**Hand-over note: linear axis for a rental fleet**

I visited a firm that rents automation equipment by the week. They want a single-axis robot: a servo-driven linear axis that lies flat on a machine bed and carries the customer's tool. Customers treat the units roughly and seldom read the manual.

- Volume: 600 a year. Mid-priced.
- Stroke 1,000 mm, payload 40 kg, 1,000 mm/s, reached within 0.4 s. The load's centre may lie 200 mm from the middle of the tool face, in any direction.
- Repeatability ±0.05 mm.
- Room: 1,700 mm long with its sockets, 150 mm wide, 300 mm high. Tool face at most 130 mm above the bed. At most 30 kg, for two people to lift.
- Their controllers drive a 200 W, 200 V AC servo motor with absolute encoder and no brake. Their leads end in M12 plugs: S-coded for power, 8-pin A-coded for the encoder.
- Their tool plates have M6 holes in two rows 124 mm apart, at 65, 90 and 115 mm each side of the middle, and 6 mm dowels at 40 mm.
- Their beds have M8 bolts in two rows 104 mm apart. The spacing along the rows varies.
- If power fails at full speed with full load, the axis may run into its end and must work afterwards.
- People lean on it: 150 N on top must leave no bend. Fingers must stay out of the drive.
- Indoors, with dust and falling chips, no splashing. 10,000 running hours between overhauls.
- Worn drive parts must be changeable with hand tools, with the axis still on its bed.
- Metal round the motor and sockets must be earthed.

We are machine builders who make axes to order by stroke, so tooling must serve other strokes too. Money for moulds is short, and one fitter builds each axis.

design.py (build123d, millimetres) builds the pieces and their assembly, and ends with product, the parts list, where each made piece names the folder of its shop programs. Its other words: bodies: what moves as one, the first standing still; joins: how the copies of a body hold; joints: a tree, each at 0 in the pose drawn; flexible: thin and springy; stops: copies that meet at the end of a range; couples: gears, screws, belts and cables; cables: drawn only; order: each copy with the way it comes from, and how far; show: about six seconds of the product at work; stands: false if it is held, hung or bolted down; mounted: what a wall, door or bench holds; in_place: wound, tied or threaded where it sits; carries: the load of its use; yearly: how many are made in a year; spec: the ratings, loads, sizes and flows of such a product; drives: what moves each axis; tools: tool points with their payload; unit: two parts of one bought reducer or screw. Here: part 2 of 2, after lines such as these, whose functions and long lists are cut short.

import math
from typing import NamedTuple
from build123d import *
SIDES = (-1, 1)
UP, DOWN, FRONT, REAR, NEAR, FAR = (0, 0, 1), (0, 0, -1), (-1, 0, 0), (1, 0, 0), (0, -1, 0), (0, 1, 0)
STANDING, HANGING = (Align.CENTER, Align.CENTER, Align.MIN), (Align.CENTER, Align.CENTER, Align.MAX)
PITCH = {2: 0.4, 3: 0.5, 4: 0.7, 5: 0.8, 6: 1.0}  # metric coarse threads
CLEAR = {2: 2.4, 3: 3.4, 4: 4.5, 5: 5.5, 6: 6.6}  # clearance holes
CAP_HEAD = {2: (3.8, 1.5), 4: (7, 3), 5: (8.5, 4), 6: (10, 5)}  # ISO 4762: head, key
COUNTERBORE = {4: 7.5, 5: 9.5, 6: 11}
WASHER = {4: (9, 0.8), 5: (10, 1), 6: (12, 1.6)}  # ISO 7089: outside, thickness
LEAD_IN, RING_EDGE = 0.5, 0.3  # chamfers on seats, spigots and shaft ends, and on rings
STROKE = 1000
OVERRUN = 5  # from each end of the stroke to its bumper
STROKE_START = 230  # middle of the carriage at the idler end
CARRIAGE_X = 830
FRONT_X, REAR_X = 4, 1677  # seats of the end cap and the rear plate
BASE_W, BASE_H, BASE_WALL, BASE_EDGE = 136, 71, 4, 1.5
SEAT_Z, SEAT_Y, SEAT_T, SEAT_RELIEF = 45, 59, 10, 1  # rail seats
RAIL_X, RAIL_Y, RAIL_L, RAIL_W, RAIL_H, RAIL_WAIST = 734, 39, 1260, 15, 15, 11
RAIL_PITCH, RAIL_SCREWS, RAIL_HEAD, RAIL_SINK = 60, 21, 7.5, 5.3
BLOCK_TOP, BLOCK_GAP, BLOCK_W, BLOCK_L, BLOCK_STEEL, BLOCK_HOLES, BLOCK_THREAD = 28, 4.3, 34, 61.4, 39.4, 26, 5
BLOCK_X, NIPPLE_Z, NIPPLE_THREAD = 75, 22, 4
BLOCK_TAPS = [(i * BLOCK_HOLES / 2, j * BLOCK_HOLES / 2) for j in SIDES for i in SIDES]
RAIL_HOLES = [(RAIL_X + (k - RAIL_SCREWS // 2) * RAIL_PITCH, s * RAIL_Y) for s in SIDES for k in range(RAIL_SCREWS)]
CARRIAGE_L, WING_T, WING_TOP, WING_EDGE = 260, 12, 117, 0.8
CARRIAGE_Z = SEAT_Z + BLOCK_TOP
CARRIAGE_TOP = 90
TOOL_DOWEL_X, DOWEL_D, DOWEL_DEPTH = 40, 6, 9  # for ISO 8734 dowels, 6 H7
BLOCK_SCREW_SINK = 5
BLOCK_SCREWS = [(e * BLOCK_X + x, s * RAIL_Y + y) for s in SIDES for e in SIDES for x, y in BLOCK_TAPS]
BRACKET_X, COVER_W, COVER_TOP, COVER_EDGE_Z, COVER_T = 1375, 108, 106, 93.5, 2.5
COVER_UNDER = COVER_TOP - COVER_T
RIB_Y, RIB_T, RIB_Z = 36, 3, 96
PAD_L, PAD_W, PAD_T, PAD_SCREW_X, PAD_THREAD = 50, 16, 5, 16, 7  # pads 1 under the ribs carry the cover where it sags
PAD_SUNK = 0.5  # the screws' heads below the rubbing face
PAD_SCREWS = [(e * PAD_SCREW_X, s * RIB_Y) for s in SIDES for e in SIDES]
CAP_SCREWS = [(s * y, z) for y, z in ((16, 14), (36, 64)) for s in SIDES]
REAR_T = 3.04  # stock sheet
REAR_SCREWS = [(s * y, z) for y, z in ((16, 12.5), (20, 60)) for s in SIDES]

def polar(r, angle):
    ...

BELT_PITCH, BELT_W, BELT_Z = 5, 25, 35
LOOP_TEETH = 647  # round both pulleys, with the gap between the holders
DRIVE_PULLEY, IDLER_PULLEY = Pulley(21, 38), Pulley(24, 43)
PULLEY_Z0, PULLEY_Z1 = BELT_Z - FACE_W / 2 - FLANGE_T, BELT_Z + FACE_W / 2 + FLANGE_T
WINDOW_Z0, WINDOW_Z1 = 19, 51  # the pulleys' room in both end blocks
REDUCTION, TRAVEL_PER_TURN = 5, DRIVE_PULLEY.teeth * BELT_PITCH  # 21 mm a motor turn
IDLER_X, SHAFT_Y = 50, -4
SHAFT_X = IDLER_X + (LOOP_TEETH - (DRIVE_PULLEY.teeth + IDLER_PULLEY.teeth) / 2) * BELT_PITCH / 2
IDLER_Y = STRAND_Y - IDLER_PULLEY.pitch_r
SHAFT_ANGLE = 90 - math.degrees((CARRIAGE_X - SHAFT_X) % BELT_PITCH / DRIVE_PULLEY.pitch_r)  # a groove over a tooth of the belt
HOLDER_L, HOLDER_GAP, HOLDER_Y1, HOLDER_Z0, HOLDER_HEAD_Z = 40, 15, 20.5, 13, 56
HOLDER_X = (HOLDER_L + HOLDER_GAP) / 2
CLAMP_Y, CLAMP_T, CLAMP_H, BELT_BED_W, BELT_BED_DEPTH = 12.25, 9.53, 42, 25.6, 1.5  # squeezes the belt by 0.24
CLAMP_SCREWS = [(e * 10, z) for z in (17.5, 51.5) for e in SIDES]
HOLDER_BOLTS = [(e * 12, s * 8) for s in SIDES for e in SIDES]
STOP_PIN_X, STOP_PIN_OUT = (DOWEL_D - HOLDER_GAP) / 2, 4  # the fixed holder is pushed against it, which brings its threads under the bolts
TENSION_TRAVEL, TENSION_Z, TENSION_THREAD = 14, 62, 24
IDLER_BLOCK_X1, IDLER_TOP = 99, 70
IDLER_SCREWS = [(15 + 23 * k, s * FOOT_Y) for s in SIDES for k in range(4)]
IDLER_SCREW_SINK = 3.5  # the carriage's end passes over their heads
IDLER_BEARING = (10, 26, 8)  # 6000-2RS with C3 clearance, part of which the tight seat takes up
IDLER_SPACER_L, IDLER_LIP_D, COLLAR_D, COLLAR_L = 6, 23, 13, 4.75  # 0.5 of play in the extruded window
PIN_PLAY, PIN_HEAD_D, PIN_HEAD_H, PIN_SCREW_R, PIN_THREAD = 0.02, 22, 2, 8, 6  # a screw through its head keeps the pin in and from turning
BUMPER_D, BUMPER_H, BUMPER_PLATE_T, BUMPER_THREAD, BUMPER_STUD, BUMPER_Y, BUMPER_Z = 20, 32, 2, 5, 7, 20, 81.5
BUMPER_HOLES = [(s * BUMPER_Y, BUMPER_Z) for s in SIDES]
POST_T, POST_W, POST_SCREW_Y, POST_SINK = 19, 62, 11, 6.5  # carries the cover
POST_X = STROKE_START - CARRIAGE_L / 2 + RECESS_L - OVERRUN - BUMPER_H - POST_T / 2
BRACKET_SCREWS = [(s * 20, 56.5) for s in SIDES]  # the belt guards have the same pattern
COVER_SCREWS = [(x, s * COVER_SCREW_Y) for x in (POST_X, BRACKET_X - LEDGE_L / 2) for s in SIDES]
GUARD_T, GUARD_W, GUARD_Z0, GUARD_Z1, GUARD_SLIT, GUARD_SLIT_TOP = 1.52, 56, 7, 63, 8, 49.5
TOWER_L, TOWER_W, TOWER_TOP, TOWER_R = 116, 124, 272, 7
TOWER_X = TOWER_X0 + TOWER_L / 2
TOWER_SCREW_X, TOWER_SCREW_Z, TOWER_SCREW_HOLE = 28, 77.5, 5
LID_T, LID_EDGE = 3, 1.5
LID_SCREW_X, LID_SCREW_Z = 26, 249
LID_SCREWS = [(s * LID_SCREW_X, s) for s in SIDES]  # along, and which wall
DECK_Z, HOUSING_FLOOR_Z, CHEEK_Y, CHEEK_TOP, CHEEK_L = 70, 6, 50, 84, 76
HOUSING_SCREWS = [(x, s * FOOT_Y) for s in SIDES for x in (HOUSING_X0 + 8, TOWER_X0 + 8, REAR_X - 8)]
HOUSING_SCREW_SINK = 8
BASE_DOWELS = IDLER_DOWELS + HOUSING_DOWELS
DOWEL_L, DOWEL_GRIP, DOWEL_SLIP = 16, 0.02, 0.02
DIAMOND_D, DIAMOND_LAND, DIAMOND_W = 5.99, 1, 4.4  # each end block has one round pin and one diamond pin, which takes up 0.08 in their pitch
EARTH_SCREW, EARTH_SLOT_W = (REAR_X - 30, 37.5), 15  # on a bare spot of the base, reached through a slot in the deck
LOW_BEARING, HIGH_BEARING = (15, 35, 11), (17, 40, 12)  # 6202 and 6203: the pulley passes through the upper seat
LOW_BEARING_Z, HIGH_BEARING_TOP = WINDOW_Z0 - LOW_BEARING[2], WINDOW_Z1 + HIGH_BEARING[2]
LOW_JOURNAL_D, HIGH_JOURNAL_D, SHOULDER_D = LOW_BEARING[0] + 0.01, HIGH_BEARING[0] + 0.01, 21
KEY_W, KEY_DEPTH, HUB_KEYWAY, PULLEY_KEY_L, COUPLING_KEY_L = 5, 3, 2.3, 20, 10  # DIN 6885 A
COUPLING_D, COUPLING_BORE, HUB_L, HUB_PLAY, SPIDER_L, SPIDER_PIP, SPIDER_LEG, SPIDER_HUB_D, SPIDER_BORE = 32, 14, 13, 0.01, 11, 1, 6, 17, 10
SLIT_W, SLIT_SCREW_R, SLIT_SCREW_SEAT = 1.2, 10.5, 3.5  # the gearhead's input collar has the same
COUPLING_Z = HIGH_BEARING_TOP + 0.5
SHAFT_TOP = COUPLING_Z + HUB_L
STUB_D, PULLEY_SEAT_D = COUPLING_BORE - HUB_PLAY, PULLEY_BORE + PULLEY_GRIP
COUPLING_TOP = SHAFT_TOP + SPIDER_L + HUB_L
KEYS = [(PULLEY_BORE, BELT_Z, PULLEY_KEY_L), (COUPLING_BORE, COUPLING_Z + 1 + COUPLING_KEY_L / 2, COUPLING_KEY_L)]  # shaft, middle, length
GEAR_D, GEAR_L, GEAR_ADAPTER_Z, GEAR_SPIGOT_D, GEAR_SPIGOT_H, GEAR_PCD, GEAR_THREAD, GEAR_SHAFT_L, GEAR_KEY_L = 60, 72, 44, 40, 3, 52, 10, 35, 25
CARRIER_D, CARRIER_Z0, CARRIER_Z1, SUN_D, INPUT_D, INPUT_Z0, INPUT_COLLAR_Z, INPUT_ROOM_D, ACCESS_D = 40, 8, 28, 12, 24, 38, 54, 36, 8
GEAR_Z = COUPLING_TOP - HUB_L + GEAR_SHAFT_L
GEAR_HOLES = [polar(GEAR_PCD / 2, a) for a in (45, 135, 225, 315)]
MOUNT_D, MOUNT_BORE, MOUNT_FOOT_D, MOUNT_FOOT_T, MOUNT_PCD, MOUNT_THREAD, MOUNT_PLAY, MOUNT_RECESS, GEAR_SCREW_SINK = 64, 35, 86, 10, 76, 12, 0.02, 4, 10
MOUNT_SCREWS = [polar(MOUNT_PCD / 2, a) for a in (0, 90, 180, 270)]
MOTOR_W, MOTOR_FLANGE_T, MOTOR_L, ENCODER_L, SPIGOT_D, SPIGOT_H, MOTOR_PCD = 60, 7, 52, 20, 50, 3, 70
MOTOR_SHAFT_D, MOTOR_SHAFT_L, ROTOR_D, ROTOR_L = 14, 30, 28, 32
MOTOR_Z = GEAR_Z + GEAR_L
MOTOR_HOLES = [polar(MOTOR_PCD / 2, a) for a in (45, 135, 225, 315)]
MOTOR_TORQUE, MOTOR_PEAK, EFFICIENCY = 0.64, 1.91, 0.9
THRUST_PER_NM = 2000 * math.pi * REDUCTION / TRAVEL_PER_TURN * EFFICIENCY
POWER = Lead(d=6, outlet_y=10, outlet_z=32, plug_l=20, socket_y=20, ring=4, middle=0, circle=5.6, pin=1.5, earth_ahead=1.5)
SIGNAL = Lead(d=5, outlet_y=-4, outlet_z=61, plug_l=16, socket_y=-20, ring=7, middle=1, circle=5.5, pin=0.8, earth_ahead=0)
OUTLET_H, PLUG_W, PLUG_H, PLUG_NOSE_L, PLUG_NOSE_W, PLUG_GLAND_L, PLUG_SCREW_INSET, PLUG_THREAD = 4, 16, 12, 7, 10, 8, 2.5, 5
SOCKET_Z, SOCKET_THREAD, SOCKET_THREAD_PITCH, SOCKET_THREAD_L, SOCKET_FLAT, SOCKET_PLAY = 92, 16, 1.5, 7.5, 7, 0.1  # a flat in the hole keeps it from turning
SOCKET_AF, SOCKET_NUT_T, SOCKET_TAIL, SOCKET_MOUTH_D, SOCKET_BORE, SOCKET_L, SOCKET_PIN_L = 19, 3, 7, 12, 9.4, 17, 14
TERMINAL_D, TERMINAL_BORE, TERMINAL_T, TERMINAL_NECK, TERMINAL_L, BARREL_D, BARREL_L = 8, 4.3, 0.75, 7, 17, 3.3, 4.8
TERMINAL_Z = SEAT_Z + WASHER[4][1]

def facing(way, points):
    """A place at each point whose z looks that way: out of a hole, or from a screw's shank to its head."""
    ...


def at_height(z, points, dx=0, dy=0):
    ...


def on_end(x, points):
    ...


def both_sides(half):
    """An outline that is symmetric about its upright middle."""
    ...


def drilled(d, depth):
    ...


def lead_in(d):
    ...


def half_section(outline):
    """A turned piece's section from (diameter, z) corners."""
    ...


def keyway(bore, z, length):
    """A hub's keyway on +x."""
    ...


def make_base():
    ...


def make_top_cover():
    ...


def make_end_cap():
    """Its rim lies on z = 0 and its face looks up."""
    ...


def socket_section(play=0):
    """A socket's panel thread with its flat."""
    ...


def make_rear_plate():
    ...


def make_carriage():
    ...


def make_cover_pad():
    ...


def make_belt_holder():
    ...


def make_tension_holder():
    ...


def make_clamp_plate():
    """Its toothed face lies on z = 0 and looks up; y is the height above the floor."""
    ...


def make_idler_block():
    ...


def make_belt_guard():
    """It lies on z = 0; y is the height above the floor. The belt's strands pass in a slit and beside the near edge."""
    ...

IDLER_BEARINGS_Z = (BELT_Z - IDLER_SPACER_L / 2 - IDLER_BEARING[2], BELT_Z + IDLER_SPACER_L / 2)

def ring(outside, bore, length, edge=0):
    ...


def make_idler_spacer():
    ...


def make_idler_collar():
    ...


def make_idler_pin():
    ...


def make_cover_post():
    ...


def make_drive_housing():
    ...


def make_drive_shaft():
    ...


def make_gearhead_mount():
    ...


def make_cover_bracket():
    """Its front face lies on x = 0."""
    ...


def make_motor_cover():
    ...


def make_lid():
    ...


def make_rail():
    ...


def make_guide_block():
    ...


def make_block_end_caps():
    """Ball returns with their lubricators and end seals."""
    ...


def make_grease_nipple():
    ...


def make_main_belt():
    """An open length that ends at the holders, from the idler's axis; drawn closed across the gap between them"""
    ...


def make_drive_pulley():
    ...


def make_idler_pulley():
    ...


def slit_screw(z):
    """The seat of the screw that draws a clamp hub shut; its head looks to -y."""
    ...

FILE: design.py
def clamp_slit(z0, z1, screw_z):
    """A slit on -x, and the holes of its screw."""
    with Locations((0, 0, z0)):
        Box(COUPLING_D, SLIT_W, z1 - z0, align=(Align.MAX, Align.CENTER, Align.MIN), mode=Mode.SUBTRACT)
    with Locations(slit_screw(screw_z)):
        Cylinder(COUNTERBORE[4] / 2, COUPLING_D, align=STANDING, mode=Mode.SUBTRACT)
        drilled(CLEAR[4], SLIT_SCREW_SEAT)
        drilled(4, COUPLING_D)


def spider_legs():
    with BuildSketch() as legs:
        Circle(SPIDER_HUB_D / 2)
        for angle in (45, -45):
            Rectangle(COUPLING_D, SPIDER_LEG, rotation=angle)
    return legs.sketch


def make_coupling_hub():
    """Its back lies on z = 0; its two jaws stand on y."""
    with BuildPart() as hub:
        Cylinder(COUPLING_D / 2, HUB_L, align=STANDING)
        with BuildSketch(Plane.XY.offset(HUB_L)):
            Circle(COUPLING_D / 2)
            add(spider_legs(), mode=Mode.SUBTRACT)
            Polygon((0, 0), (COUPLING_D, -COUPLING_D), (COUPLING_D, COUPLING_D), align=None, mode=Mode.SUBTRACT)
            Polygon((0, 0), (-COUPLING_D, COUPLING_D), (-COUPLING_D, -COUPLING_D), align=None, mode=Mode.SUBTRACT)
        extrude(amount=SPIDER_L - SPIDER_PIP)
        chamfer(hub.faces().group_by(Axis.Z)[-1].edges().filter_by(GeomType.LINE), LEAD_IN)
        with Locations(*facing(DOWN, [(0, 0, 0)])):
            drilled(COUPLING_BORE, HUB_L)
            lead_in(COUPLING_BORE)
        keyway(COUPLING_BORE, 0, HUB_L)
        clamp_slit(0, HUB_L, HUB_L / 2)
    return hub.part


def make_coupling_spider():
    """Pips keep it off the faces of both hubs."""
    with BuildPart() as spider:
        with BuildSketch(Plane.XY.offset(SPIDER_PIP)):
            add(spider_legs())
            Circle(COUPLING_D / 2 - 0.5, mode=Mode.INTERSECT)
            Circle(SPIDER_BORE / 2, mode=Mode.SUBTRACT)
        extrude(amount=SPIDER_L - 2 * SPIDER_PIP)
        with PolarLocations(COUPLING_D / 2 - SPIDER_LEG / 2, 4, start_angle=45):
            Cylinder(SPIDER_LEG / 4, SPIDER_L, align=STANDING)
    return spider.part


INPUT_SCREW_Z = INPUT_COLLAR_Z + HUB_L / 2


def make_gearhead():
    """Its output face lies on z = 0."""
    with BuildPart() as case:
        Cylinder(GEAR_D / 2, GEAR_ADAPTER_Z, align=STANDING)
        with BuildSketch(Plane.XY.offset(GEAR_ADAPTER_Z)):
            RectangleRounded(MOTOR_W, MOTOR_W, 5)
        extrude(amount=GEAR_L - GEAR_ADAPTER_Z)
        Cylinder(GEAR_SPIGOT_D / 2 - 0.01, GEAR_SPIGOT_H, align=HANGING)
        chamfer(case.faces().sort_by(Axis.Z)[0].edges(), LEAD_IN)
        Hole(COUPLING_BORE / 2 + 0.05)
        with Locations((0, 0, CARRIER_Z1 + 0.1)):
            drilled(CARRIER_D + 0.6, CARRIER_Z1 - CARRIER_Z0 + 0.2)
        with Locations((0, 0, GEAR_L)):
            drilled(SPIGOT_D + 0.02, SPIGOT_H + 0.5)
            lead_in(SPIGOT_D + 0.02)
            drilled(INPUT_ROOM_D, GEAR_L - GEAR_ADAPTER_Z)
            drilled(INPUT_D + 0.1, GEAR_L - INPUT_Z0 + 0.1)
        with Locations(*facing(DOWN, at_height(0, GEAR_HOLES)), *at_height(GEAR_L, MOTOR_HOLES)):
            drilled(5, GEAR_THREAD)
        with Locations(slit_screw(INPUT_SCREW_Z)):
            Cylinder(ACCESS_D / 2, MOTOR_W, align=STANDING, mode=Mode.SUBTRACT)
    return case.part


def make_gearhead_output():
    """Shaft with its key, and planet carrier."""
    with BuildPart() as output:
        revolve(half_section([(0, -GEAR_SHAFT_L), (STUB_D - 2 * LEAD_IN, -GEAR_SHAFT_L), (STUB_D, LEAD_IN - GEAR_SHAFT_L), (STUB_D, CARRIER_Z0),
                              (CARRIER_D, CARRIER_Z0), (CARRIER_D, CARRIER_Z1), (0, CARRIER_Z1)]), Axis.Z)
        with BuildSketch(Plane.YZ):
            with Locations((0, 1 + GEAR_KEY_L / 2 - GEAR_SHAFT_L)):
                SlotOverall(GEAR_KEY_L, KEY_W, rotation=90)
        extrude(amount=COUPLING_BORE / 2 + KEY_W - KEY_DEPTH)
    return output.part


def make_gearhead_input():
    """Sun wheel, and the slit hub that clamps the motor's shaft."""
    top, sun_z = INPUT_COLLAR_Z + HUB_L, CARRIER_Z1 + 0.5
    with BuildPart() as hub:
        revolve(half_section([(0, sun_z), (SUN_D, sun_z), (SUN_D, INPUT_Z0), (INPUT_D, INPUT_Z0), (INPUT_D, INPUT_COLLAR_Z), (COUPLING_D, INPUT_COLLAR_Z),
                              (COUPLING_D, top), (0, top)]), Axis.Z)
        with Locations((0, 0, top)):
            drilled(MOTOR_SHAFT_D, MOTOR_SHAFT_L + top - GEAR_L + 1)
            lead_in(MOTOR_SHAFT_D)
        clamp_slit(GEAR_ADAPTER_Z, top, INPUT_SCREW_Z)
    return hub.part


def outlet(lead):
    """Where a plug sits on the motor's rear side; its x points down."""
    return Plane((MOTOR_W / 2 + OUTLET_H, lead.outlet_y, lead.outlet_z), x_dir=DOWN, z_dir=REAR).location


def plug_screws(lead):
    return [(s * (lead.plug_l / 2 - PLUG_SCREW_INSET), s * (PLUG_W / 2 - PLUG_SCREW_INSET)) for s in SIDES]


def plug_nose(play=0):
    """One cut corner keys it."""
    with BuildSketch() as nose:
        Rectangle(PLUG_NOSE_L + 2 * play, PLUG_NOSE_W + 2 * play)
        chamfer([v for v in nose.vertices() if v.X > 0 > v.Y], 2)
    return nose.sketch


def receptacle(lead):
    with Locations(outlet(lead)):
        Box(lead.plug_l, PLUG_W, OUTLET_H, align=HANGING)
        with Locations(*plug_screws(lead)):
            drilled(2, PLUG_THREAD)
    extrude(outlet(lead) * plug_nose(0.1), amount=OUTLET_H, dir=FRONT, mode=Mode.SUBTRACT)


def plug(lead):
    with BuildPart() as part:
        Box(lead.plug_l, PLUG_W, PLUG_H, align=STANDING)
        fillet(part.edges().filter_by(Axis.Z), 1.5)
        extrude(plug_nose(), amount=OUTLET_H - 0.5, dir=DOWN)
        chamfer(part.faces().sort_by(Axis.Z)[0].edges(), RING_EDGE)
        with Locations(*facing(REAR, [(lead.plug_l / 2, 0, PLUG_H / 2)])):
            Cylinder(lead.d / 2 + 1.5, PLUG_GLAND_L, align=STANDING)
        with Locations(*plug_screws(lead)):
            Hole(CLEAR[2] / 2)
    return part.part


def make_servo_motor():
    with BuildPart() as case:
        with BuildSketch():
            RectangleRounded(MOTOR_W, MOTOR_W, 5)
        extrude(amount=MOTOR_L)
        with BuildSketch(Plane.XY.offset(MOTOR_FLANGE_T)):  # room for the screws
            with GridLocations(MOTOR_W, MOTOR_W, 2, 2):
                RectangleRounded(21, 21, 5)
        extrude(amount=MOTOR_L, mode=Mode.SUBTRACT)
        Cylinder(SPIGOT_D / 2, SPIGOT_H, align=HANGING)
        chamfer(case.faces().sort_by(Axis.Z)[0].edges(), LEAD_IN)
        with Locations(*MOTOR_HOLES):
            Hole(CLEAR[5] / 2)
        receptacle(POWER)
        Hole(MOTOR_SHAFT_D / 2 + 0.05)
        with Locations((0, 0, MOTOR_L / 2)):
            Cylinder(ROTOR_D / 2 + 0.3, ROTOR_L + 0.2, mode=Mode.SUBTRACT)
    return case.part


def make_encoder():
    with BuildPart() as cap:
        with BuildSketch(Plane.XY.offset(MOTOR_L)):
            Rectangle(MOTOR_W, MOTOR_W)
        extrude(amount=ENCODER_L)
        chamfer(cap.edges().filter_by(Axis.Z), 17)
        fillet(cap.faces().sort_by(Axis.Z)[-1].edges(), 2)
        receptacle(SIGNAL)
    return cap.part


def make_motor_rotor():
    with BuildPart() as rotor:
        with Locations((0, 0, -MOTOR_SHAFT_L)):
            Cylinder(MOTOR_SHAFT_D / 2 - 0.005, MOTOR_SHAFT_L + MOTOR_L - 1, align=STANDING)
        chamfer(rotor.faces().sort_by(Axis.Z)[0].edges(), LEAD_IN)
        with Locations((0, 0, MOTOR_L / 2)):
            Cylinder(ROTOR_D / 2, ROTOR_L)
    return rotor.part


def bearing_rings(size):
    bore, outside, width = size
    race = bore + 0.32 * (outside - bore)
    with BuildPart() as inner:
        add(ring(race, bore, width))
        chamfer(inner.edges().filter_by(GeomType.CIRCLE).group_by(SortBy.RADIUS)[0], 0.3)
    return inner.part, ring(outside, race + 0.1, width, 0.3)


def make_bumper():
    with BuildPart() as bumper:
        with Locations((0, 0, BUMPER_PLATE_T)):
            Cylinder(BUMPER_D / 2, BUMPER_H - BUMPER_PLATE_T, align=STANDING)
        fillet(bumper.edges().group_by(Axis.Z)[-1], 2)
    return bumper.part


def make_bumper_stud():
    """The plate that the bumper is bonded to; it seats on z = 0."""
    with BuildPart() as stud:
        revolve(half_section([(0, -BUMPER_STUD), (BUMPER_THREAD - 2 * LEAD_IN, -BUMPER_STUD), (BUMPER_THREAD, LEAD_IN - BUMPER_STUD), (BUMPER_THREAD, 0),
                              (BUMPER_D, 0), (BUMPER_D, BUMPER_PLATE_T), (0, BUMPER_PLATE_T)]), Axis.Z)
    return stud.part


def socket_pins(lead, grow=0):
    with BuildSketch(Plane.XY.offset(-SOCKET_TAIL)) as pins:
        with PolarLocations(lead.circle / 2, lead.ring):
            Circle(lead.pin / 2 + grow)
        if lead.middle:
            Circle(lead.pin / 2 + grow)
    return pins.sketch


def socket_parts(lead):
    """Shell, insert, pins and nut of an M12 panel socket that is fitted from behind; the panel's back lies on z = 0."""
    with BuildPart() as shell:
        with Locations((0, 0, -SOCKET_TAIL)):
            Cylinder(SOCKET_MOUTH_D / 2, SOCKET_TAIL + SOCKET_L, align=STANDING)
        chamfer(shell.faces().sort_by(Axis.Z)[-1].edges(), LEAD_IN)
        extrude(socket_section(), amount=SOCKET_THREAD_L, dir=UP)
        with BuildSketch():
            RegularPolygon(SOCKET_AF / 2, 6, major_radius=False)
        extrude(amount=-SOCKET_NUT_T)
        Hole(SOCKET_BORE / 2)
        with Locations((0, SOCKET_BORE / 2, SOCKET_L)):  # the key
            Box(1, 1.2, SOCKET_L - SOCKET_THREAD_L, align=HANGING)
    with BuildPart() as insert:
        with Locations((0, 0, -SOCKET_TAIL)):
            Cylinder(SOCKET_BORE / 2 + 0.01, SOCKET_TAIL + SOCKET_THREAD_L, align=STANDING)
        extrude(socket_pins(lead, 0.03), amount=SOCKET_TAIL + SOCKET_L, dir=UP, mode=Mode.SUBTRACT)
    with BuildPart() as pins:
        extrude(socket_pins(lead), amount=SOCKET_TAIL + SOCKET_PIN_L, dir=UP)
        with Locations((lead.circle / 2, 0)):
            Cylinder(lead.pin / 2, SOCKET_PIN_L + lead.earth_ahead, align=STANDING)
    with BuildPart() as panel_nut:
        with BuildSketch():
            RegularPolygon(SOCKET_AF / 2, 6, major_radius=False)
            Circle(SOCKET_THREAD / 2 + 0.04, mode=Mode.SUBTRACT)
        extrude(amount=SOCKET_NUT_T)
    return shell.part, insert.part, pins.part, panel_nut.part


def make_earth_terminal():
    with BuildPart() as terminal:
        with BuildSketch():
            Circle(TERMINAL_D / 2)
            Rectangle(TERMINAL_NECK - 0.2, 0.85 * BARREL_D, align=(Align.MIN, Align.CENTER))
            Circle(TERMINAL_BORE / 2, mode=Mode.SUBTRACT)
        extrude(amount=TERMINAL_T)
        with BuildSketch(Plane.YZ.offset(TERMINAL_NECK - 0.8)):
            with Locations((0, BARREL_D / 2)):
                Circle(BARREL_D / 2)
                Circle(BARREL_D / 2 - TERMINAL_T, mode=Mode.SUBTRACT)
        extrude(amount=BARREL_L)
    return terminal.part


def make_earth_terminal_sleeve():
    with BuildPart() as sleeve:
        with BuildSketch(Plane.YZ.offset(TERMINAL_NECK)):
            with Locations((0, BARREL_D / 2)):
                Circle(BARREL_D / 2 + 0.5)
                Circle(BARREL_D / 2 + 0.03, mode=Mode.SUBTRACT)
        extrude(amount=TERMINAL_L - TERMINAL_NECK)
        fillet(sleeve.edges().filter_by(GeomType.CIRCLE).group_by(Axis.X)[-1].sort_by(SortBy.RADIUS)[-1], 0.2)
    return sleeve.part


# ---------------------------------------------------------------- fasteners


def screw(size, length, head, key):
    """head: (diameter, z) corners from the shank to the top; key: the hexagon socket across flats."""
    top = head[-1][1]
    with BuildPart() as part:
        revolve(half_section([(0, -length), (0.8 * size, -length), (size, 0.1 * size - length), *head, (0, top)]), Axis.Z)
        with BuildSketch(Plane.XY.offset(top)):
            RegularPolygon(key / 2, 6, major_radius=False)
        extrude(amount=-0.4 * size, mode=Mode.SUBTRACT)
    return part.part


def cap_screw(size, length):
    d, key = CAP_HEAD[size]
    return screw(size, length, [(size, 0), (d, 0), (d, 0.9 * size), (0.9 * d, size)], key)


def washer_screw(size, length):
    """A socket cap screw with a captive washer, which bears on z = 0."""
    outside, thickness = WASHER[size]
    d, key = CAP_HEAD[size]
    return screw(size, length - thickness, [(size, 0), (outside, 0), (outside, thickness), (d, thickness), (d, thickness + 0.9 * size), (0.9 * d, thickness + size)], key)


def button_screw(size, length):
    d, h, key = {3: (5.7, 1.65, 2), 4: (7.6, 2.2, 2.5)}[size]
    return screw(size, length, [(size, 0), (d, 0), (d, 0.15 * h), (0.9 * d, 0.42 * h), (0.7 * d, 0.78 * h), (0.45 * d, h)], key)


def sunk_screw(size, length):
    return screw(size, length, [(size, -0.62 * size), (2.24 * size, 0)], {3: 2, 4: 2.5}[size])


def serrated_screw(length):
    """An M4 button head with a flange whose teeth cut through anodising."""
    return screw(4, length, [(4, 0), (9.4, 0), (9.4, 0.8), (7.2, 0.8), (5.6, 1.7), (3.4, 2.2)], 2.5)


def make_dowel():
    with BuildPart() as dowel:
        Cylinder(DOWEL_D / 2, DOWEL_L, align=STANDING)
        chamfer(dowel.edges().filter_by(GeomType.CIRCLE), 0.6)
    return dowel.part


def make_diamond_pin():
    """Its head bears by two narrow lands, which look along x."""
    with BuildPart() as pin:
        add(make_dowel())
        with BuildSketch(Plane.XY.offset(DOWEL_DEPTH)):
            Circle(DOWEL_D)
            with BuildSketch(mode=Mode.SUBTRACT):
                Polygon(*both_sides([(0.1, -DIAMOND_W / 2), (DOWEL_D / 2, -DIAMOND_LAND / 2), (DOWEL_D / 2, DIAMOND_LAND / 2), (0.1, DIAMOND_W / 2)]), align=None)
                Circle(DIAMOND_D / 2, mode=Mode.INTERSECT)
        extrude(amount=DOWEL_L, mode=Mode.SUBTRACT)
    return pin.part


def key(length):
    with BuildPart() as part:
        with BuildSketch():
            SlotOverall(length, KEY_W)
        extrude(amount=KEY_W)
        chamfer(part.edges().group_by(Axis.Z)[0] + part.edges().group_by(Axis.Z)[-1], 0.3)
    return part.part


# ---------------------------------------------------------------- assembly

WASHER_SCREWS = {"Holder bolt": (5, 30, 6.2), "Tension screw": (6, 70, 18.5)}  # thread, length, grams
BUMPER_SEATS = [(POST_X + POST_T / 2, REAR), (BRACKET_X, FRONT)]

if __name__ == "__main__":
    idler = Location((IDLER_X, IDLER_Y, 0), (0, 0, 90))
    shaft = Location((SHAFT_X, SHAFT_Y, 0), (0, 0, SHAFT_ANGLE))
    hubs = [shaft * Pos(0, 0, COUPLING_Z), shaft * Plane((0, 0, COUPLING_TOP), x_dir=FAR, z_dir=DOWN).location]
    keys = [shaft * Plane((d / 2 - KEY_DEPTH, 0, z), x_dir=UP, z_dir=REAR).location for d, z, _ in KEYS]
    gearhead = Pos(SHAFT_X, SHAFT_Y, GEAR_Z)
    motor = Pos(SHAFT_X, SHAFT_Y, MOTOR_Z)
    carriage = Pos(CARRIAGE_X, 0, 0)
    holders = [Pos(CARRIAGE_X + e * HOLDER_X, 0, 0) for e in SIDES]
    blocks = [Location((CARRIAGE_X + e * BLOCK_X, s * RAIL_Y, SEAT_Z), (0, 0, 90 - e * 90)) for s in SIDES for e in SIDES]
    bumpers = [at for x, way in BUMPER_SEATS for at in facing(way, on_end(x, BUMPER_HOLES))]
    earth = Pos(*EARTH_SCREW, TERMINAL_Z)
    power_at, signal_at = (Plane.YZ.offset(REAR_X).location * Pos(lead.socket_y, SOCKET_Z) for lead in (POWER, SIGNAL))

    rail, block, caps, nipple, guard = make_rail(), make_guide_block(), make_block_end_caps(), make_grease_nipple(), make_belt_guard()
    clamp, pad, collar, hub = make_clamp_plate(), make_cover_pad(), make_idler_collar(), make_coupling_hub()
    bumper, bumper_stud, dowel, diamond = make_bumper(), make_bumper_stud(), make_dowel(), make_diamond_pin()
    low_inner, low_outer = bearing_rings(LOW_BEARING)
    high_inner, high_outer = bearing_rings(HIGH_BEARING)
    idler_inner, idler_outer = bearing_rings(IDLER_BEARING)
    power, signal = socket_parts(POWER), socket_parts(SIGNAL)
    m2x16, m4x12, m4x16, m4x20, m6x25, m6x40 = (cap_screw(*s) for s in ((2, 16), (4, 12), (4, 16), (4, 20), (6, 25), (6, 40)))
    m5x12, m5x16, m5x20, m5x30, m5x50 = (cap_screw(5, length) for length in (12, 16, 20, 30, 50))
    holder_bolt, tension_screw = (washer_screw(size, length) for size, length, _ in WASHER_SCREWS.values())
    button_m4, lid_screw, serrated_m4, sunk_m3, sunk_m4 = button_screw(4, 10), button_screw(4, 8), serrated_screw(10), sunk_screw(3, 10), sunk_screw(4, 12)

    assembly = Compound(children=[
        Pos() * make_base(),  # Base-1
        *[Pos(RAIL_X, s * RAIL_Y, SEAT_Z) * rail for s in SIDES],  # Rail
        *[Pos(p) * m4x20 for p in at_height(SEAT_Z + RAIL_H - RAIL_SINK, RAIL_HOLES)],  # Rail screw
        *[at * block for at in blocks],  # Guide block
        *[at * caps for at in blocks],  # Block end caps
        *[at * facing(REAR, [(BLOCK_L / 2, 0, NIPPLE_Z)])[0] * nipple for at in blocks],  # Grease nipple
        carriage * make_carriage(),  # Carriage-1
        carriage * Pos(STOP_PIN_X, 0, CARRIAGE_Z - STOP_PIN_OUT) * make_dowel(),  # Stop pin-1
        *[carriage * Pos(p) * m4x16 for p in at_height(CARRIAGE_TOP - BLOCK_SCREW_SINK, BLOCK_SCREWS)],  # Block screw
        *[carriage * Pos(0, s * RIB_Y, CARRIAGE_TOP) * pad for s in SIDES],  # Cover pad
        *[carriage * Pos(p) * sunk_m3 for p in at_height(CARRIAGE_TOP + PAD_T - PAD_SUNK - 0.04, PAD_SCREWS)],  # Pad screw
        holders[0] * make_belt_holder(),  # Belt holder-1
        holders[1] * make_tension_holder(),  # Tension holder-1
        *[at * Plane((0, CLAMP_Y, 0), x_dir=FRONT, z_dir=FAR).location * clamp for at in holders],  # Clamp plate
        *[h * at * m4x16 for h in holders for at in facing(NEAR, [(x, CLAMP_Y - CLAMP_T, z) for x, z in CLAMP_SCREWS])],  # Clamp screw
        *[h * Pos(p) * holder_bolt for h in holders for p in at_height(CARRIAGE_TOP, HOLDER_BOLTS)],  # Holder bolt
        holders[0] * facing(FRONT, [(-HOLDER_L / 2, 0, TENSION_Z)])[0] * tension_screw,  # Tension screw-1
        Pos(IDLER_X, IDLER_Y, BELT_Z) * make_main_belt(),  # Main belt-1
        Pos() * make_idler_block(),  # Idler block-1
        *[Pos(p) * m5x30 for p in at_height(IDLER_TOP - IDLER_SCREW_SINK, IDLER_SCREWS)],  # Idler block screw
        idler * make_idler_pulley(),  # Idler pulley-1
        *[idler * Pos(0, 0, z) * idler_inner for z in IDLER_BEARINGS_Z],  # Idler bearing inner ring
        *[idler * Pos(0, 0, z) * idler_outer for z in IDLER_BEARINGS_Z],  # Idler bearing outer ring
        idler * Pos(0, 0, BELT_Z - IDLER_SPACER_L / 2) * make_idler_spacer(),  # Idler spacer-1
        *[idler * Pos(0, 0, z) * collar for z in (IDLER_BEARINGS_Z[0] - COLLAR_L, IDLER_BEARINGS_Z[1] + IDLER_BEARING[2])],  # Idler collar
        idler * make_idler_pin(),  # Idler pin-1
        idler * Pos(PIN_SCREW_R, 0, IDLER_TOP + PIN_HEAD_H) * button_screw(3, 6),  # Pin screw-1
        *[Plane.YZ.offset(x).location * guard for x in (IDLER_BLOCK_X1, BRACKET_X - GUARD_T)],  # Belt guard
        *[at * m5x12 for at in facing(REAR, on_end(IDLER_BLOCK_X1 + GUARD_T, BRACKET_SCREWS))],  # Guard screw
        Pos(POST_X, 0, IDLER_TOP) * make_cover_post(),  # Cover post-1
        *[Pos(POST_X, s * POST_SCREW_Y, COVER_UNDER - POST_SINK) * m6x40 for s in SIDES],  # Post screw
        *[Pos(p) * dowel for p in at_height(SEAT_Z - DOWEL_DEPTH, BASE_DOWELS[::2])],  # Dowel
        *[Pos(p) * diamond for p in at_height(SEAT_Z - DOWEL_DEPTH, BASE_DOWELS[1::2])],  # Diamond pin
        Pos() * make_drive_housing(),  # Drive housing-1
        *[Pos(p) * m6x25 for p in at_height(DECK_Z - HOUSING_SCREW_SINK, HOUSING_SCREWS)],  # Housing screw
        shaft * make_drive_shaft(),  # Drive shaft-1
        keys[0] * key(PULLEY_KEY_L),  # Pulley key-1
        shaft * make_drive_pulley(),  # Drive pulley-1
        shaft * Pos(0, 0, WINDOW_Z0) * ring(SHOULDER_D, LOW_BEARING[0] + 0.1, PULLEY_Z0 - WINDOW_Z0),  # Support ring-1
        shaft * Pos(0, 0, LOW_BEARING_Z) * low_inner,  # Lower bearing inner ring-1
        shaft * Pos(0, 0, LOW_BEARING_Z) * low_outer,  # Lower bearing outer ring-1
        shaft * Pos(0, 0, WINDOW_Z1) * high_inner,  # Upper bearing inner ring-1
        shaft * Pos(0, 0, WINDOW_Z1) * high_outer,  # Upper bearing outer ring-1
        keys[1] * key(COUPLING_KEY_L),  # Coupling key-1
        *[at * hub for at in hubs],  # Coupling hub
        *[at * slit_screw(HUB_L / 2) * m4x12 for at in hubs],  # Coupling screw
        shaft * Pos(0, 0, SHAFT_TOP) * make_coupling_spider(),  # Coupling spider-1
        Pos(SHAFT_X, SHAFT_Y, 0) * make_gearhead_mount(),  # Gearhead mount-1
        *[Pos(p) * m5x20 for p in at_height(DECK_Z + MOUNT_FOOT_T, MOUNT_SCREWS, SHAFT_X, SHAFT_Y)],  # Mount screw
        gearhead * make_gearhead(),  # Gearhead-1
        gearhead * Rot(0, 0, SHAFT_ANGLE + 90) * make_gearhead_output(),  # Gearhead output-1
        gearhead * make_gearhead_input(),  # Gearhead input-1
        gearhead * slit_screw(INPUT_SCREW_Z) * m4x12,  # Input clamp screw-1
        *[at * m5x50 for at in facing(DOWN, at_height(DECK_Z + GEAR_SCREW_SINK, GEAR_HOLES, SHAFT_X, SHAFT_Y))],  # Gearhead screw
        motor * make_servo_motor(),  # Servo motor-1
        motor * make_encoder(),  # Encoder-1
        motor * make_motor_rotor(),  # Motor rotor-1
        *[motor * Pos(p) * m5x16 for p in at_height(MOTOR_FLANGE_T, MOTOR_HOLES)],  # Motor screw
        motor * outlet(POWER) * plug(POWER),  # Power plug-1
        motor * outlet(SIGNAL) * plug(SIGNAL),  # Encoder plug-1
        *[motor * outlet(lead) * Pos(p) * m2x16 for lead in (POWER, SIGNAL) for p in at_height(PLUG_H, plug_screws(lead))],  # Plug screw
        Pos(*EARTH_SCREW, SEAT_Z) * ring(WASHER[4][0], TERMINAL_BORE, WASHER[4][1]),  # Earth washer-1
        earth * make_earth_terminal(),  # Earth terminal-1
        earth * make_earth_terminal_sleeve(),  # Earth terminal sleeve-1
        earth * Pos(0, 0, TERMINAL_T) * serrated_screw(10),  # Earth screw-1
        Pos(BRACKET_X, 0, 0) * make_cover_bracket(),  # Cover bracket-1
        *[at * m5x20 for at in facing(FRONT, on_end(BRACKET_X - GUARD_T, BRACKET_SCREWS))],  # Bracket screw
        *[at * bumper for at in bumpers],  # Bumper
        *[at * bumper_stud for at in bumpers],  # Bumper stud
        Pos() * make_top_cover(),  # Top cover-1
        *[Pos(p) * button_m4 for p in at_height(COVER_TOP, COVER_SCREWS)],  # Cover screw
        Plane((FRONT_X, 0, 0), x_dir=NEAR, z_dir=FRONT).location * make_end_cap(),  # End cap-1
        *[at * sunk_m4 for at in facing(FRONT, on_end(0.02, CAP_SCREWS))],  # Cap screw
        Plane.YZ.offset(REAR_X).location * make_rear_plate(),  # Rear plate-1
        *[at * serrated_m4 for at in facing(REAR, on_end(REAR_X + REAR_T, REAR_SCREWS))],  # Rear plate screw
        power_at * power[0],  # Power socket-1
        power_at * power[1],  # Power socket insert-1
        power_at * power[2],  # Power socket pins-1
        power_at * Pos(0, 0, REAR_T) * power[3],  # Power socket nut-1
        signal_at * signal[0],  # Encoder socket-1
        signal_at * signal[1],  # Encoder socket insert-1
        signal_at * signal[2],  # Encoder socket pins-1
        signal_at * Pos(0, 0, REAR_T) * signal[3],  # Encoder socket nut-1
        Pos(TOWER_X, 0, BASE_H) * make_motor_cover(),  # Motor cover-1
        *[at * serrated_m4 for s in SIDES for at in facing((0, s, 0), [(TOWER_X + e * TOWER_SCREW_X, s * TOWER_W / 2, TOWER_SCREW_Z) for e in SIDES])],  # Motor cover screw
        Pos(TOWER_X, 0, TOWER_TOP - LID_T) * make_lid(),  # Lid-1
        *[facing((0, s, 0), [(TOWER_X + x, s * TOWER_W / 2, LID_SCREW_Z)])[0] * lid_screw for x, s in LID_SCREWS],  # Lid screw
    ])


# ---------------------------------------------------------------- product


def copies(name, last, first=1):
    return [f"{name}-{k}" for k in range(first, last + 1)]


def made(name, material, finish):
    return {name: {"folder": name.lower().replace(" ", "_"), "material": material, "finish": finish}}


def thread(male, d, pitch, start, end):
    return {"male": male, "d": d, "pitch": pitch, "from": list(start), "to": list(end)}


def tapped_at(place, size, start, end):
    """A bought piece's thread along a place's z."""
    return thread(False, size, PITCH[size], *[[round(v, 3) for v in (place * Pos(0, 0, z)).position] for z in (start, end)])


def slit_thread(z):
    return tapped_at(slit_screw(z), 4, -SLIT_SCREW_SEAT - SLIT_W / 2, -SLIT_SCREW_SEAT - SLIT_SCREW_R)


def plug_threads(lead):
    return [tapped_at(outlet(lead) * Pos(*p), 2, 0, -PLUG_THREAD) for p in plug_screws(lead)]


def special_screw(bought, size, length, grams):
    return {"bought": bought, "material": "steel 8.8", "finish": ZINC, "grams": grams, "threads": [thread(True, size, PITCH[size], (0, 0, 0), (0, 0, -length))]}


def put(names, way, travel):
    return {"put": [names] if isinstance(names, str) else names, "from": list(way), "travel": travel}


def sideways(angle):
    """A way square to the drive shaft, from its keys."""
    return *polar(1, SHAFT_ANGLE + angle), 0


def socket_pieces(name, bought, pin_grams):
    return {name: {"bought": bought, "material": "brass, nickel plated", "finish": "nickel", "grams": 17,
                   "threads": [thread(True, SOCKET_THREAD, SOCKET_THREAD_PITCH, (0, 0, 0), (0, 0, SOCKET_THREAD_L))]},
            f"{name} insert": {"bought": bought, "material": "pa66", "finish": "black plastic", "grams": 1.2},
            f"{name} pins": {"bought": bought, "material": "brass, gold plated", "finish": "gold", "grams": pin_grams},
            f"{name} nut": {"bought": bought, "material": "brass, nickel plated", "finish": "nickel", "grams": 2.8,
                            "threads": [thread(False, SOCKET_THREAD, SOCKET_THREAD_PITCH, (0, 0, 0), (0, 0, SOCKET_NUT_T))]}}


def cable(d, finish, *way):
    return {"d": d, "finish": finish, "through": [["frame", list(p), list(heading)] for p, heading in way]}


def lead_way(lead):
    """From its plug, down behind the gearhead in a slack bow, to its socket."""
    x, z = SHAFT_X + MOTOR_W / 2 + OUTLET_H + PLUG_H / 2, MOTOR_Z + lead.outlet_z - lead.plug_l / 2 - PLUG_GLAND_L
    bend = REAR_X - SOCKET_TAIL - x
    return [((x, SHAFT_Y + lead.outlet_y, z), DOWN), ((x + 4, 1.3 * lead.socket_y, (z + SOCKET_Z) / 2), DOWN), ((x, lead.socket_y, SOCKET_Z + bend), DOWN),
            ((x + bend, lead.socket_y, SOCKET_Z), REAR)]


EXTRUDED, BAR = "aluminium 6063-T6", "aluminium 6061-T6"
ANODISED, BLACK, ZINC = "#b7d2cf anodised aluminium", "blackened steel", "zinc steel"
GUIDE = f"profile rail and carriage 15, standard, {RAIL_L} long, 11.4 kN"
SERVO = "AC servo motor 200 V 200 W, 60 flange, 3000 rpm, 0.64 N m, 17 bit absolute encoder"
GEARHEAD = f"planetary gearbox 60, ratio {REDUCTION}, 25 N m, backlash 5 arcmin, for a 60 flange servo with 14 shaft"
BUMPER = f"polyurethane bumper {BUMPER_D} x {BUMPER_H}, 90 Shore A, bonded to a plate with stud M5"
TERMINAL = "crimp ring terminal M4, red, 0.5-1.5 mm2"
DOWEL = {"bought": "hardened dowel pin 6 m6 x 16, steel, ISO 8734", "material": "hardened steel, 60 HRC", "finish": "ground steel", "grams": 3.5}

# Thread locker goes on the bumpers' studs and the screws of gearhead, idler pin, clamps and holders; none on the serrated screws, which carry earth.
# The rail screws are of class 12.9 and take the whole thread of the seats.
SCREWS = {"Rail screw": "ISO4762 M4x20", "Block screw": "ISO4762 M4x16", "Clamp screw": "ISO4762 M4x16", "Coupling screw": "ISO4762 M4x12",
          "Input clamp screw": "ISO4762 M4x12", "Motor screw": "ISO4762 M5x16", "Guard screw": "ISO4762 M5x12", "Bracket screw": "ISO4762 M5x20",
          "Mount screw": "ISO4762 M5x20", "Idler block screw": "ISO4762 M5x30", "Gearhead screw": "ISO4762 M5x50", "Post screw": "ISO4762 M6x40"}
PLATED = {"Pin screw": "ISO7380 M3x6", "Cover screw": "ISO7380 M4x10", "Lid screw": "ISO7380 M4x8", "Pad screw": "ISO10642 M3x10",
          "Cap screw": "ISO10642 M4x12", "Plug screw": "ISO4762 M2x16", "Earth washer": "ISO7089 M4"}
TRAVEL = [STROKE_START - OVERRUN - CARRIAGE_X, STROKE_START + STROKE + OVERRUN - CARRIAGE_X]
PULLEY_LOAD = 1600  # both strands, at the peak thrust
BUMPER_LOAD = 6500  # the full load, unbraked, from top speed

product = {
    "name": "Belt-driven single-axis robot, 1000 mm stroke",
    "yearly": 600,
    "pieces": {
        **made("Base", EXTRUDED, ANODISED),
        **made("Top cover", EXTRUDED, ANODISED),
        **made("Carriage", EXTRUDED, ANODISED),
        **made("Motor cover", EXTRUDED, "#a9c9cd anodised aluminium"),
        **made("Idler block", EXTRUDED, ANODISED),
        **made("Drive housing", EXTRUDED, ANODISED),
        **made("Cover post", BAR, ANODISED),
        **made("Cover bracket", BAR, ANODISED),
        **made("Rear plate", "aluminium 5052-H32", ANODISED),
        **made("End cap", "ABS", "#7a8b88 plastic"),
        **made("Lid", "ABS V0", "#b0cbc0 plastic"),
        **made("Cover pad", "acetal (POM)", "white plastic"),
        **made("Belt holder", EXTRUDED, "aluminium"),
        **made("Tension holder", EXTRUDED, "aluminium"),
        **made("Clamp plate", BAR, "aluminium"),
        **made("Idler spacer", "free-cutting steel 11SMnPb30", BLACK),
        **made("Idler collar", "free-cutting steel 11SMnPb30", BLACK),
        **made("Idler pin", "steel C45", BLACK),
        **made("Belt guard", "steel DC01", ZINC),
        **made("Drive shaft", "steel C45", BLACK),
        **made("Gearhead mount", BAR, "aluminium"),
        "Rail": {"bought": GUIDE, "material": "bearing steel", "finish": "ground steel", "grams": 1830},
        "Guide block": {"bought": GUIDE, "material": "bearing steel", "finish": "ground steel", "grams": 163,
                        "threads": [thread(False, 4, PITCH[4], (*p, BLOCK_TOP), (*p, BLOCK_TOP - BLOCK_THREAD)) for p in BLOCK_TAPS]},
        "Block end caps": {"bought": GUIDE, "material": "acetal", "finish": "#1f8a70 plastic", "grams": 16,
                           "threads": [thread(False, 4, PITCH[4], (BLOCK_L / 2, 0, NIPPLE_Z), (BLOCK_L / 2 - NIPPLE_THREAD - 2, 0, NIPPLE_Z))]},
        "Grease nipple": {"bought": GUIDE, "material": "zinc steel", "finish": ZINC, "grams": 1,
                          "threads": [thread(True, 4, PITCH[4], (0, 0, 0), (0, 0, -NIPPLE_THREAD))]},
        "Servo motor": {"bought": SERVO, "material": "aluminium", "finish": "dark grey paint", "grams": 650, "threads": plug_threads(POWER)},
        "Encoder": {"bought": SERVO, "material": "PBT", "finish": "black plastic", "grams": 80, "threads": plug_threads(SIGNAL)},
        "Motor rotor": {"bought": SERVO, "material": "steel", "finish": "ground steel", "grams": 210},
        "Gearhead": {"bought": GEARHEAD, "material": "steel and aluminium", "finish": "dark grey paint", "grams": 590,
                     "threads": [*[thread(False, 5, PITCH[5], (*p, 0), (*p, GEAR_THREAD)) for p in GEAR_HOLES],
                                 *[thread(False, 5, PITCH[5], (*p, GEAR_L), (*p, GEAR_L - GEAR_THREAD)) for p in MOTOR_HOLES]]},
        "Gearhead output": {"bought": GEARHEAD, "material": "hardened steel", "finish": "ground steel", "grams": 210},
        "Gearhead input": {"bought": GEARHEAD, "material": "hardened steel", "finish": "ground steel", "grams": 100, "threads": [slit_thread(INPUT_SCREW_Z)]},
        "Coupling hub": {"bought": "clamp hub for a backlash-free jaw coupling 32, bore 14 with keyway", "material": "aluminium 6061", "finish": "aluminium",
                         "grams": 26, "threads": [slit_thread(HUB_L / 2)]},
        "Coupling spider": {"bought": "spider for a backlash-free jaw coupling 32, 98 Shore A, 12.5 N m rated, 25 N m peak", "material": "polyurethane",
                            "finish": "red plastic", "grams": 3.6},
        "Main belt": {"bought": f"timing belt HTD 5M, 25 wide, open, {LOOP_TEETH * BELT_PITCH - HOLDER_GAP} long, polyurethane with steel cords, 2000 N allowed",
                      "material": "polyurethane rubber", "finish": "black rubber", "grams": 388, "flexible": True},
        "Drive pulley": {"bought": "timing pulley HTD 5M, 21 teeth, 25 mm belt, flanged, bore 16 H7, keyway", "material": "steel C45", "finish": BLACK, "grams": 119},
        "Idler pulley": {"bought": "toothed idler pulley HTD 5M, 24 teeth, 25 mm belt, flanged, bored 26 P7 for two 6000 bearings", "material": "aluminium 6061",
                         "finish": "aluminium", "grams": 38},
        "Lower bearing inner ring": {"bought": "BEARING 6202"},
        "Lower bearing outer ring": {"bought": "BEARING 6202"},
        "Upper bearing inner ring": {"bought": "BEARING 6203"},
        "Upper bearing outer ring": {"bought": "BEARING 6203"},
        "Idler bearing inner ring": {"bought": "BEARING 6000"},
        "Idler bearing outer ring": {"bought": "BEARING 6000"},
        "Support ring": {"bought": "support ring 15 x 21 x 1.5, steel, DIN 988", "material": "spring steel", "finish": "bright steel", "grams": 2},
        **{name: {"bought": f"parallel key DIN6885 A 5 x 5 x {length}, steel C45", "material": "steel C45", "finish": "bright steel", "grams": grams}
           for name, length, grams in (("Pulley key", PULLEY_KEY_L, 3.7), ("Coupling key", COUPLING_KEY_L, 1.7))},
        "Dowel": DOWEL,
        "Stop pin": DOWEL,
        "Diamond pin": {**DOWEL, "bought": "hardened diamond locating pin 6 g6, shank 6 m6, 16 long, steel", "grams": 2.9},
        "Bumper": {"bought": BUMPER, "material": "polyurethane rubber, 90 Shore A", "finish": "black rubber", "grams": 11.1},
        "Bumper stud": {"bought": BUMPER, "material": "zinc steel", "finish": ZINC, "grams": 6,
                        "threads": [thread(True, BUMPER_THREAD, PITCH[BUMPER_THREAD], (0, 0, 0), (0, 0, -BUMPER_STUD))]},
        "Earth terminal": {"bought": TERMINAL, "material": "copper, tinned", "finish": "tin", "grams": 0.56},
        "Earth terminal sleeve": {"bought": TERMINAL, "material": "pvc", "finish": "red plastic", "grams": 0.08},
        **socket_pieces("Power socket", "circular connector M12 S, 3 pins and leading earth pin, panel, rear mount, with lead, 630 V, 12 A", 1.25),
        **socket_pieces("Encoder socket", "circular connector M12 A, 8 pins, panel, rear mount, with screened lead, 30 V, 2 A", 0.7),
        "Power plug": {"bought": "servo motor power plug, angled, keyed, 3 poles and earth, 250 V, 5 A", "material": "PBT", "finish": "black plastic", "grams": 9},
        "Encoder plug": {"bought": "servo encoder plug, angled, keyed, 7 poles, 30 V, 1 A", "material": "PBT", "finish": "black plastic", "grams": 7},
        **{name: special_screw(f"socket cap screw M{size}x{length} with captive washer, ISO 10644", size, length - WASHER[size][1], grams)
           for name, (size, length, grams) in WASHER_SCREWS.items()},
        "Housing screw": special_screw("socket cap screw M6x25, serrated under the head", 6, 25, 7.6),
        **{name: special_screw("button head screw M4x10 with serrated flange, ISO 7380-2", 4, 10, 1.5) for name in ("Earth screw", "Rear plate screw", "Motor cover screw")},
        **{name: {"bought": size, "finish": BLACK} for name, size in SCREWS.items()},
        **{name: {"bought": size, "finish": ZINC} for name, size in PLATED.items()},
    },
    "bodies": {
        "frame": ["Base-1"],
        "carriage": ["Carriage-1", "Stop pin-1", *copies("Guide block", 4), *copies("Block end caps", 4), *copies("Grease nipple", 4), *copies("Block screw", 16),
                     *copies("Cover pad", 2), *copies("Pad screw", 4), "Belt holder-1", "Tension holder-1", *copies("Clamp plate", 2), *copies("Clamp screw", 8),
                     *copies("Holder bolt", 8), "Tension screw-1"],
        "drive shaft": ["Drive shaft-1", "Pulley key-1", "Drive pulley-1", "Support ring-1", "Lower bearing inner ring-1", "Upper bearing inner ring-1",
                        "Coupling key-1", *copies("Coupling hub", 2), *copies("Coupling screw", 2), "Coupling spider-1", "Gearhead output-1"],
        "rotor": ["Motor rotor-1", "Gearhead input-1", "Input clamp screw-1"],
        "idler": ["Idler pulley-1", *copies("Idler bearing outer ring", 2)],
    },
    "joins": [
        *[[name, "Idler pulley-1", "press"] for name in copies("Idler bearing outer ring", 2)],
        *[[name, "Drive shaft-1", "press"] for name in ("Drive pulley-1", "Lower bearing inner ring-1", "Upper bearing inner ring-1")],
        *[[name, "Base-1", "press"] for name in copies("Dowel", 2) + copies("Diamond pin", 2)],
        ["Stop pin-1", "Carriage-1", "press"],
        *[[f"Bumper-{k}", f"Bumper stud-{k}", "glue"] for k in (1, 2, 3, 4)],  # bonded by the bumper's maker
        ["Coupling hub-1", "Drive shaft-1", "clamp"],
        ["Coupling hub-2", "Gearhead output-1", "clamp"],
        ["Gearhead input-1", "Motor rotor-1", "clamp"],
        *[[f"{name} insert-1", f"{name}-1", "press"] for name in ("Power socket", "Encoder socket")],
    ],
    "joints": [
        {"name": "travel", "type": "slide", "on": "frame", "moves": "carriage", "at": [CARRIAGE_X, RAIL_Y, CARRIAGE_Z], "axis": REAR, "range": TRAVEL},
        {"name": "drive shaft", "type": "hinge", "on": "frame", "moves": "drive shaft", "at": [SHAFT_X, SHAFT_Y, BELT_Z], "axis": UP},
        {"name": "rotor", "type": "hinge", "on": "frame", "moves": "rotor", "at": [SHAFT_X, SHAFT_Y, MOTOR_Z], "axis": UP},
        {"name": "idler", "type": "hinge", "on": "frame", "moves": "idler", "at": [IDLER_X, IDLER_Y, BELT_Z], "axis": UP},
    ],
    "stops": [{"joint": "travel", "at": end, "between": ["Carriage-1", name]} for end, pair in zip(TRAVEL, (copies("Bumper", 2), copies("Bumper", 4, 3))) for name in pair],
    "couples": [
        {"follows": "drive shaft", "drive": "travel", "ratio": -360 / TRAVEL_PER_TURN, "between": ["Drive pulley-1", "Clamp plate-2"], "belt": "Main belt-1"},
        {"follows": "idler", "drive": "travel", "ratio": -360 / (IDLER_PULLEY.teeth * BELT_PITCH), "between": ["Idler pulley-1", "Clamp plate-1"], "belt": "Main belt-1"},
        {"follows": "rotor", "drive": "drive shaft", "ratio": REDUCTION, "between": ["Gearhead input-1", "Gearhead output-1"], "unit": True},
    ],
    "drives": [{"joint": "travel", "by": ["Servo motor-1", "Motor rotor-1"],
                "rated": round(MOTOR_TORQUE * THRUST_PER_NM), "peak": round(MOTOR_PEAK * THRUST_PER_NM), "speed": 1000, "brake": False}],
    "tools": [{"on": "Carriage-1", "at": [CARRIAGE_X, 0, WING_TOP], "payload_kg": 40}],
    # The controller's own cabinet holds the mains fuses, the amplifier with its current limit and overload trip, the encoder's battery,
    # and the two-channel emergency stop, which brakes the motor at peak torque (46 mm from top speed) and then cuts the motor rail.
    # Whenever that rail is off, also in a power cut, a relay there shorts U, V and W through resistors as a dynamic brake.
    # Motor rail: amplifier, 200 V three-phase, 1.6 A rated, 4.9 A peak; Power socket pins 1 to 3 (12 A), lead of 4 x 0.75 mm2, Power plug, Servo motor U, V, W.
    # Earth: the Power socket's earth pin, which makes first and is bonded to its shell; a core of that lead to the motor's case, and a wire of 0.75 mm2
    # to the Earth terminal on a bare spot of the base. Serrated screws in bare threads bond the housing to the base, and rear plate and motor cover to the housing.
    # Encoder rail: controller, 5 V 0.15 A, and battery, 3.6 V; Encoder socket pins 1 to 4, data pair on 5 and 6; screened lead, Encoder plug, Encoder.
    # The axis has no holding brake, fan or limit switch.
    "cables": [
        cable(POWER.d, "black rubber", *lead_way(POWER)),
        cable(SIGNAL.d, "grey plastic", *lead_way(SIGNAL)),
        cable(1.8, "green plastic", ((REAR_X - SOCKET_TAIL, POWER.socket_y + POWER.circle / 2, SOCKET_Z), FRONT), ((REAR_X - 17, 31, 88), FAR),
              ((REAR_X - 5, EARTH_SCREW[1], 58), DOWN), ((EARTH_SCREW[0] + TERMINAL_L, EARTH_SCREW[1], TERMINAL_Z + BARREL_D / 2), FRONT)),
    ],
    "order": [
        {"put": ["Base-1"]},
        put(copies("Rail", 2), UP, 40),
        put(copies("Rail screw", 2 * RAIL_SCREWS), UP, 40),
        *[{"put": [f"{name}-{k}" for name in ("Guide block", "Block end caps", "Grease nipple")], "path": [[60 - CARRIAGE_X - e * BLOCK_X, 0, 0], [0, 0, 40]]}
          for k, e in ((2, 1), (4, 1), (1, -1), (3, -1))],
        put(copies("Dowel", 2) + copies("Diamond pin", 2), UP, 40),
        put("Drive housing-1", UP, 80),
        put(copies("Housing screw", 6), UP, 45),
        {"group": "shaft", "steps": [
            {"put": ["Drive shaft-1"]},
            put("Pulley key-1", sideways(0), 10),
            put("Drive pulley-1", DOWN, 45),
            put("Support ring-1", DOWN, 15),
            put(["Lower bearing inner ring-1", "Lower bearing outer ring-1"], DOWN, 15),
            put(["Upper bearing inner ring-1", "Upper bearing outer ring-1"], UP, 30),
            put("Coupling key-1", sideways(0), 10),
            put("Coupling hub-1", UP, 15),
            put("Coupling screw-1", sideways(-90), 25),
            put("Coupling spider-1", UP, 15)]},
        put("@shaft", UP, 80),
        {"group": "idler pulley", "steps": [
            {"put": ["Idler pulley-1"]},
            put(["Idler bearing inner ring-1", "Idler bearing outer ring-1"], DOWN, 15),
            put("Idler spacer-1", UP, 25),
            put(["Idler bearing inner ring-2", "Idler bearing outer ring-2"], UP, 15),
            put("Idler collar-1", DOWN, 10),
            put("Idler collar-2", UP, 10)]},
        {"group": "idler end", "steps": [
            {"put": ["Idler block-1"]},
            put("@idler pulley", REAR, 80),
            put("Idler pin-1", UP, 70),
            put("Pin screw-1", UP, 10)]},
        put("@idler end", UP, 80),
        put(copies("Idler block screw", 8), UP, 45),
        {"group": "carriage", "steps": [{"put": ["Carriage-1"]}, put("Stop pin-1", DOWN, 20)]},
        put("@carriage", UP, 30),
        put(copies("Block screw", 16) + copies("Cover pad", 2), UP, 40),
        put(copies("Pad screw", 4), UP, 40),
        {"put": ["Main belt-1"], "in_place": "threaded"},  # one end is fed round both pulleys, from the open ends of the base
        # Each end of the belt is lifted out beside the carriage and clamped; its holder is then lowered and slid into the T-slot.
        *[step for k, (name, e) in enumerate((("Belt holder", -1), ("Tension holder", 1))) for step in (
            {"group": name.lower(), "steps": [{"put": [f"{name}-1"]}, put(f"Clamp plate-{k + 1}", NEAR, 30), put(copies("Clamp screw", 4 * k + 4, 4 * k + 1), NEAR, 35)]},
            {"put": [f"@{name.lower()}"], "path": [[e * CARRIAGE_L / 2, 0, 0], [0, 0, 80]]})],
        put(copies("Holder bolt", 4), UP, 40),
        {"put": ["Tension screw-1"], "path": [[-160, 0, 0], [0, 0, 40]]},
        put(copies("Holder bolt", 8, 5), UP, 40),
        {"group": "gearhead", "steps": [
            {"put": ["Gearhead-1", "Gearhead output-1", "Gearhead input-1"]},
            put("Coupling hub-2", DOWN, 15),  # flush with the shaft's end
            put("Coupling screw-2", sideways(180), 25),
            put("Gearhead mount-1", DOWN, 50),
            put(copies("Gearhead screw", 4), DOWN, 60)]},
        put("@gearhead", UP, 30),
        put(copies("Mount screw", 4), UP, 25),
        put(["Servo motor-1", "Encoder-1", "Motor rotor-1"], UP, 35),
        put(copies("Motor screw", 4), UP, 80),
        put("Input clamp screw-1", NEAR, 45),
        {"group": "rear plate", "steps": [
            {"put": ["Rear plate-1"]},
            *[step for name in ("Power socket", "Encoder socket") for step in (
                put([f"{name}-1", f"{name} insert-1", f"{name} pins-1"], FRONT, 20), put(f"{name} nut-1", REAR, 20))]]},
        put("@rear plate", REAR, 20),
        put(copies("Rear plate screw", 4), REAR, 20),
        put("Earth washer-1", UP, 45),
        put(["Earth terminal-1", "Earth terminal sleeve-1"], UP, 45),
        put("Earth screw-1", UP, 50),
        put(["Power plug-1", "Encoder plug-1"], REAR, 10),
        put(copies("Plug screw", 4), REAR, 20),
        put("Belt guard-1", UP, 65),
        {"put": copies("Guard screw", 2), "path": [[25, 0, 0], [0, 0, 40]]},
        put(["Cover post-1", "Cover bracket-1"], UP, 60),
        put(copies("Post screw", 2), UP, 45),
        {"put": ["Belt guard-2"], "path": [[-20, 0, 0], [0, 0, 110]]},
        {"put": copies("Bracket screw", 2), "path": [[-35, 0, 0], [0, 0, 70]]},
        *[put([f"Bumper-{k}", f"Bumper stud-{k}"], way, 25) for k, way in enumerate((REAR, REAR, FRONT, FRONT), 1)],
        put("Top cover-1", UP, 40),
        put(copies("Cover screw", 4), UP, 20),
        put("End cap-1", FRONT, 20),
        put(copies("Cap screw", 4), FRONT, 20),
        put("Motor cover-1", UP, 200),
        put(copies("Motor cover screw", 2), NEAR, 20),
        put(copies("Motor cover screw", 4, 3), FAR, 20),
        put("Lid-1", UP, 30),
        put("Lid screw-1", NEAR, 20),
        put("Lid screw-2", FAR, 20),
    ],
    "show": [{"move": {"travel": TRAVEL[1] - OVERRUN}, "seconds": 1.2}, {"move": {"travel": TRAVEL[0] + OVERRUN}, "seconds": 2},
             {"move": {"travel": -300}, "seconds": 0.9}, {"move": {"travel": 200}, "seconds": 1.1}, {"move": {"travel": 0}, "seconds": 0.8}],
    "carries": [{"on": ["Carriage-1"], "newtons": 392}],
    "stands": False,
    "mounted": ["Base-1"],
    "spec": {"grams": 28000, "size": [None, BASE_W, TOWER_TOP], "volts": 200, "watts": 200,
             "loads": [{"joint": "travel", "newtons": round(MOTOR_PEAK * THRUST_PER_NM)},
                       {"on": "Idler pulley-1", "newtons": PULLEY_LOAD, "way": REAR, "at": [IDLER_X, IDLER_Y, BELT_Z]},
                       {"on": "Drive pulley-1", "newtons": PULLEY_LOAD, "way": FRONT, "at": [SHAFT_X, SHAFT_Y, BELT_Z]},
                       *[{"on": name, "newtons": BUMPER_LOAD, "way": [-v for v in way], "at": [x, 0, BUMPER_Z]}
                         for name, (x, way) in zip(("Cover post-1", "Cover bracket-1"), BUMPER_SEATS)]]},
}
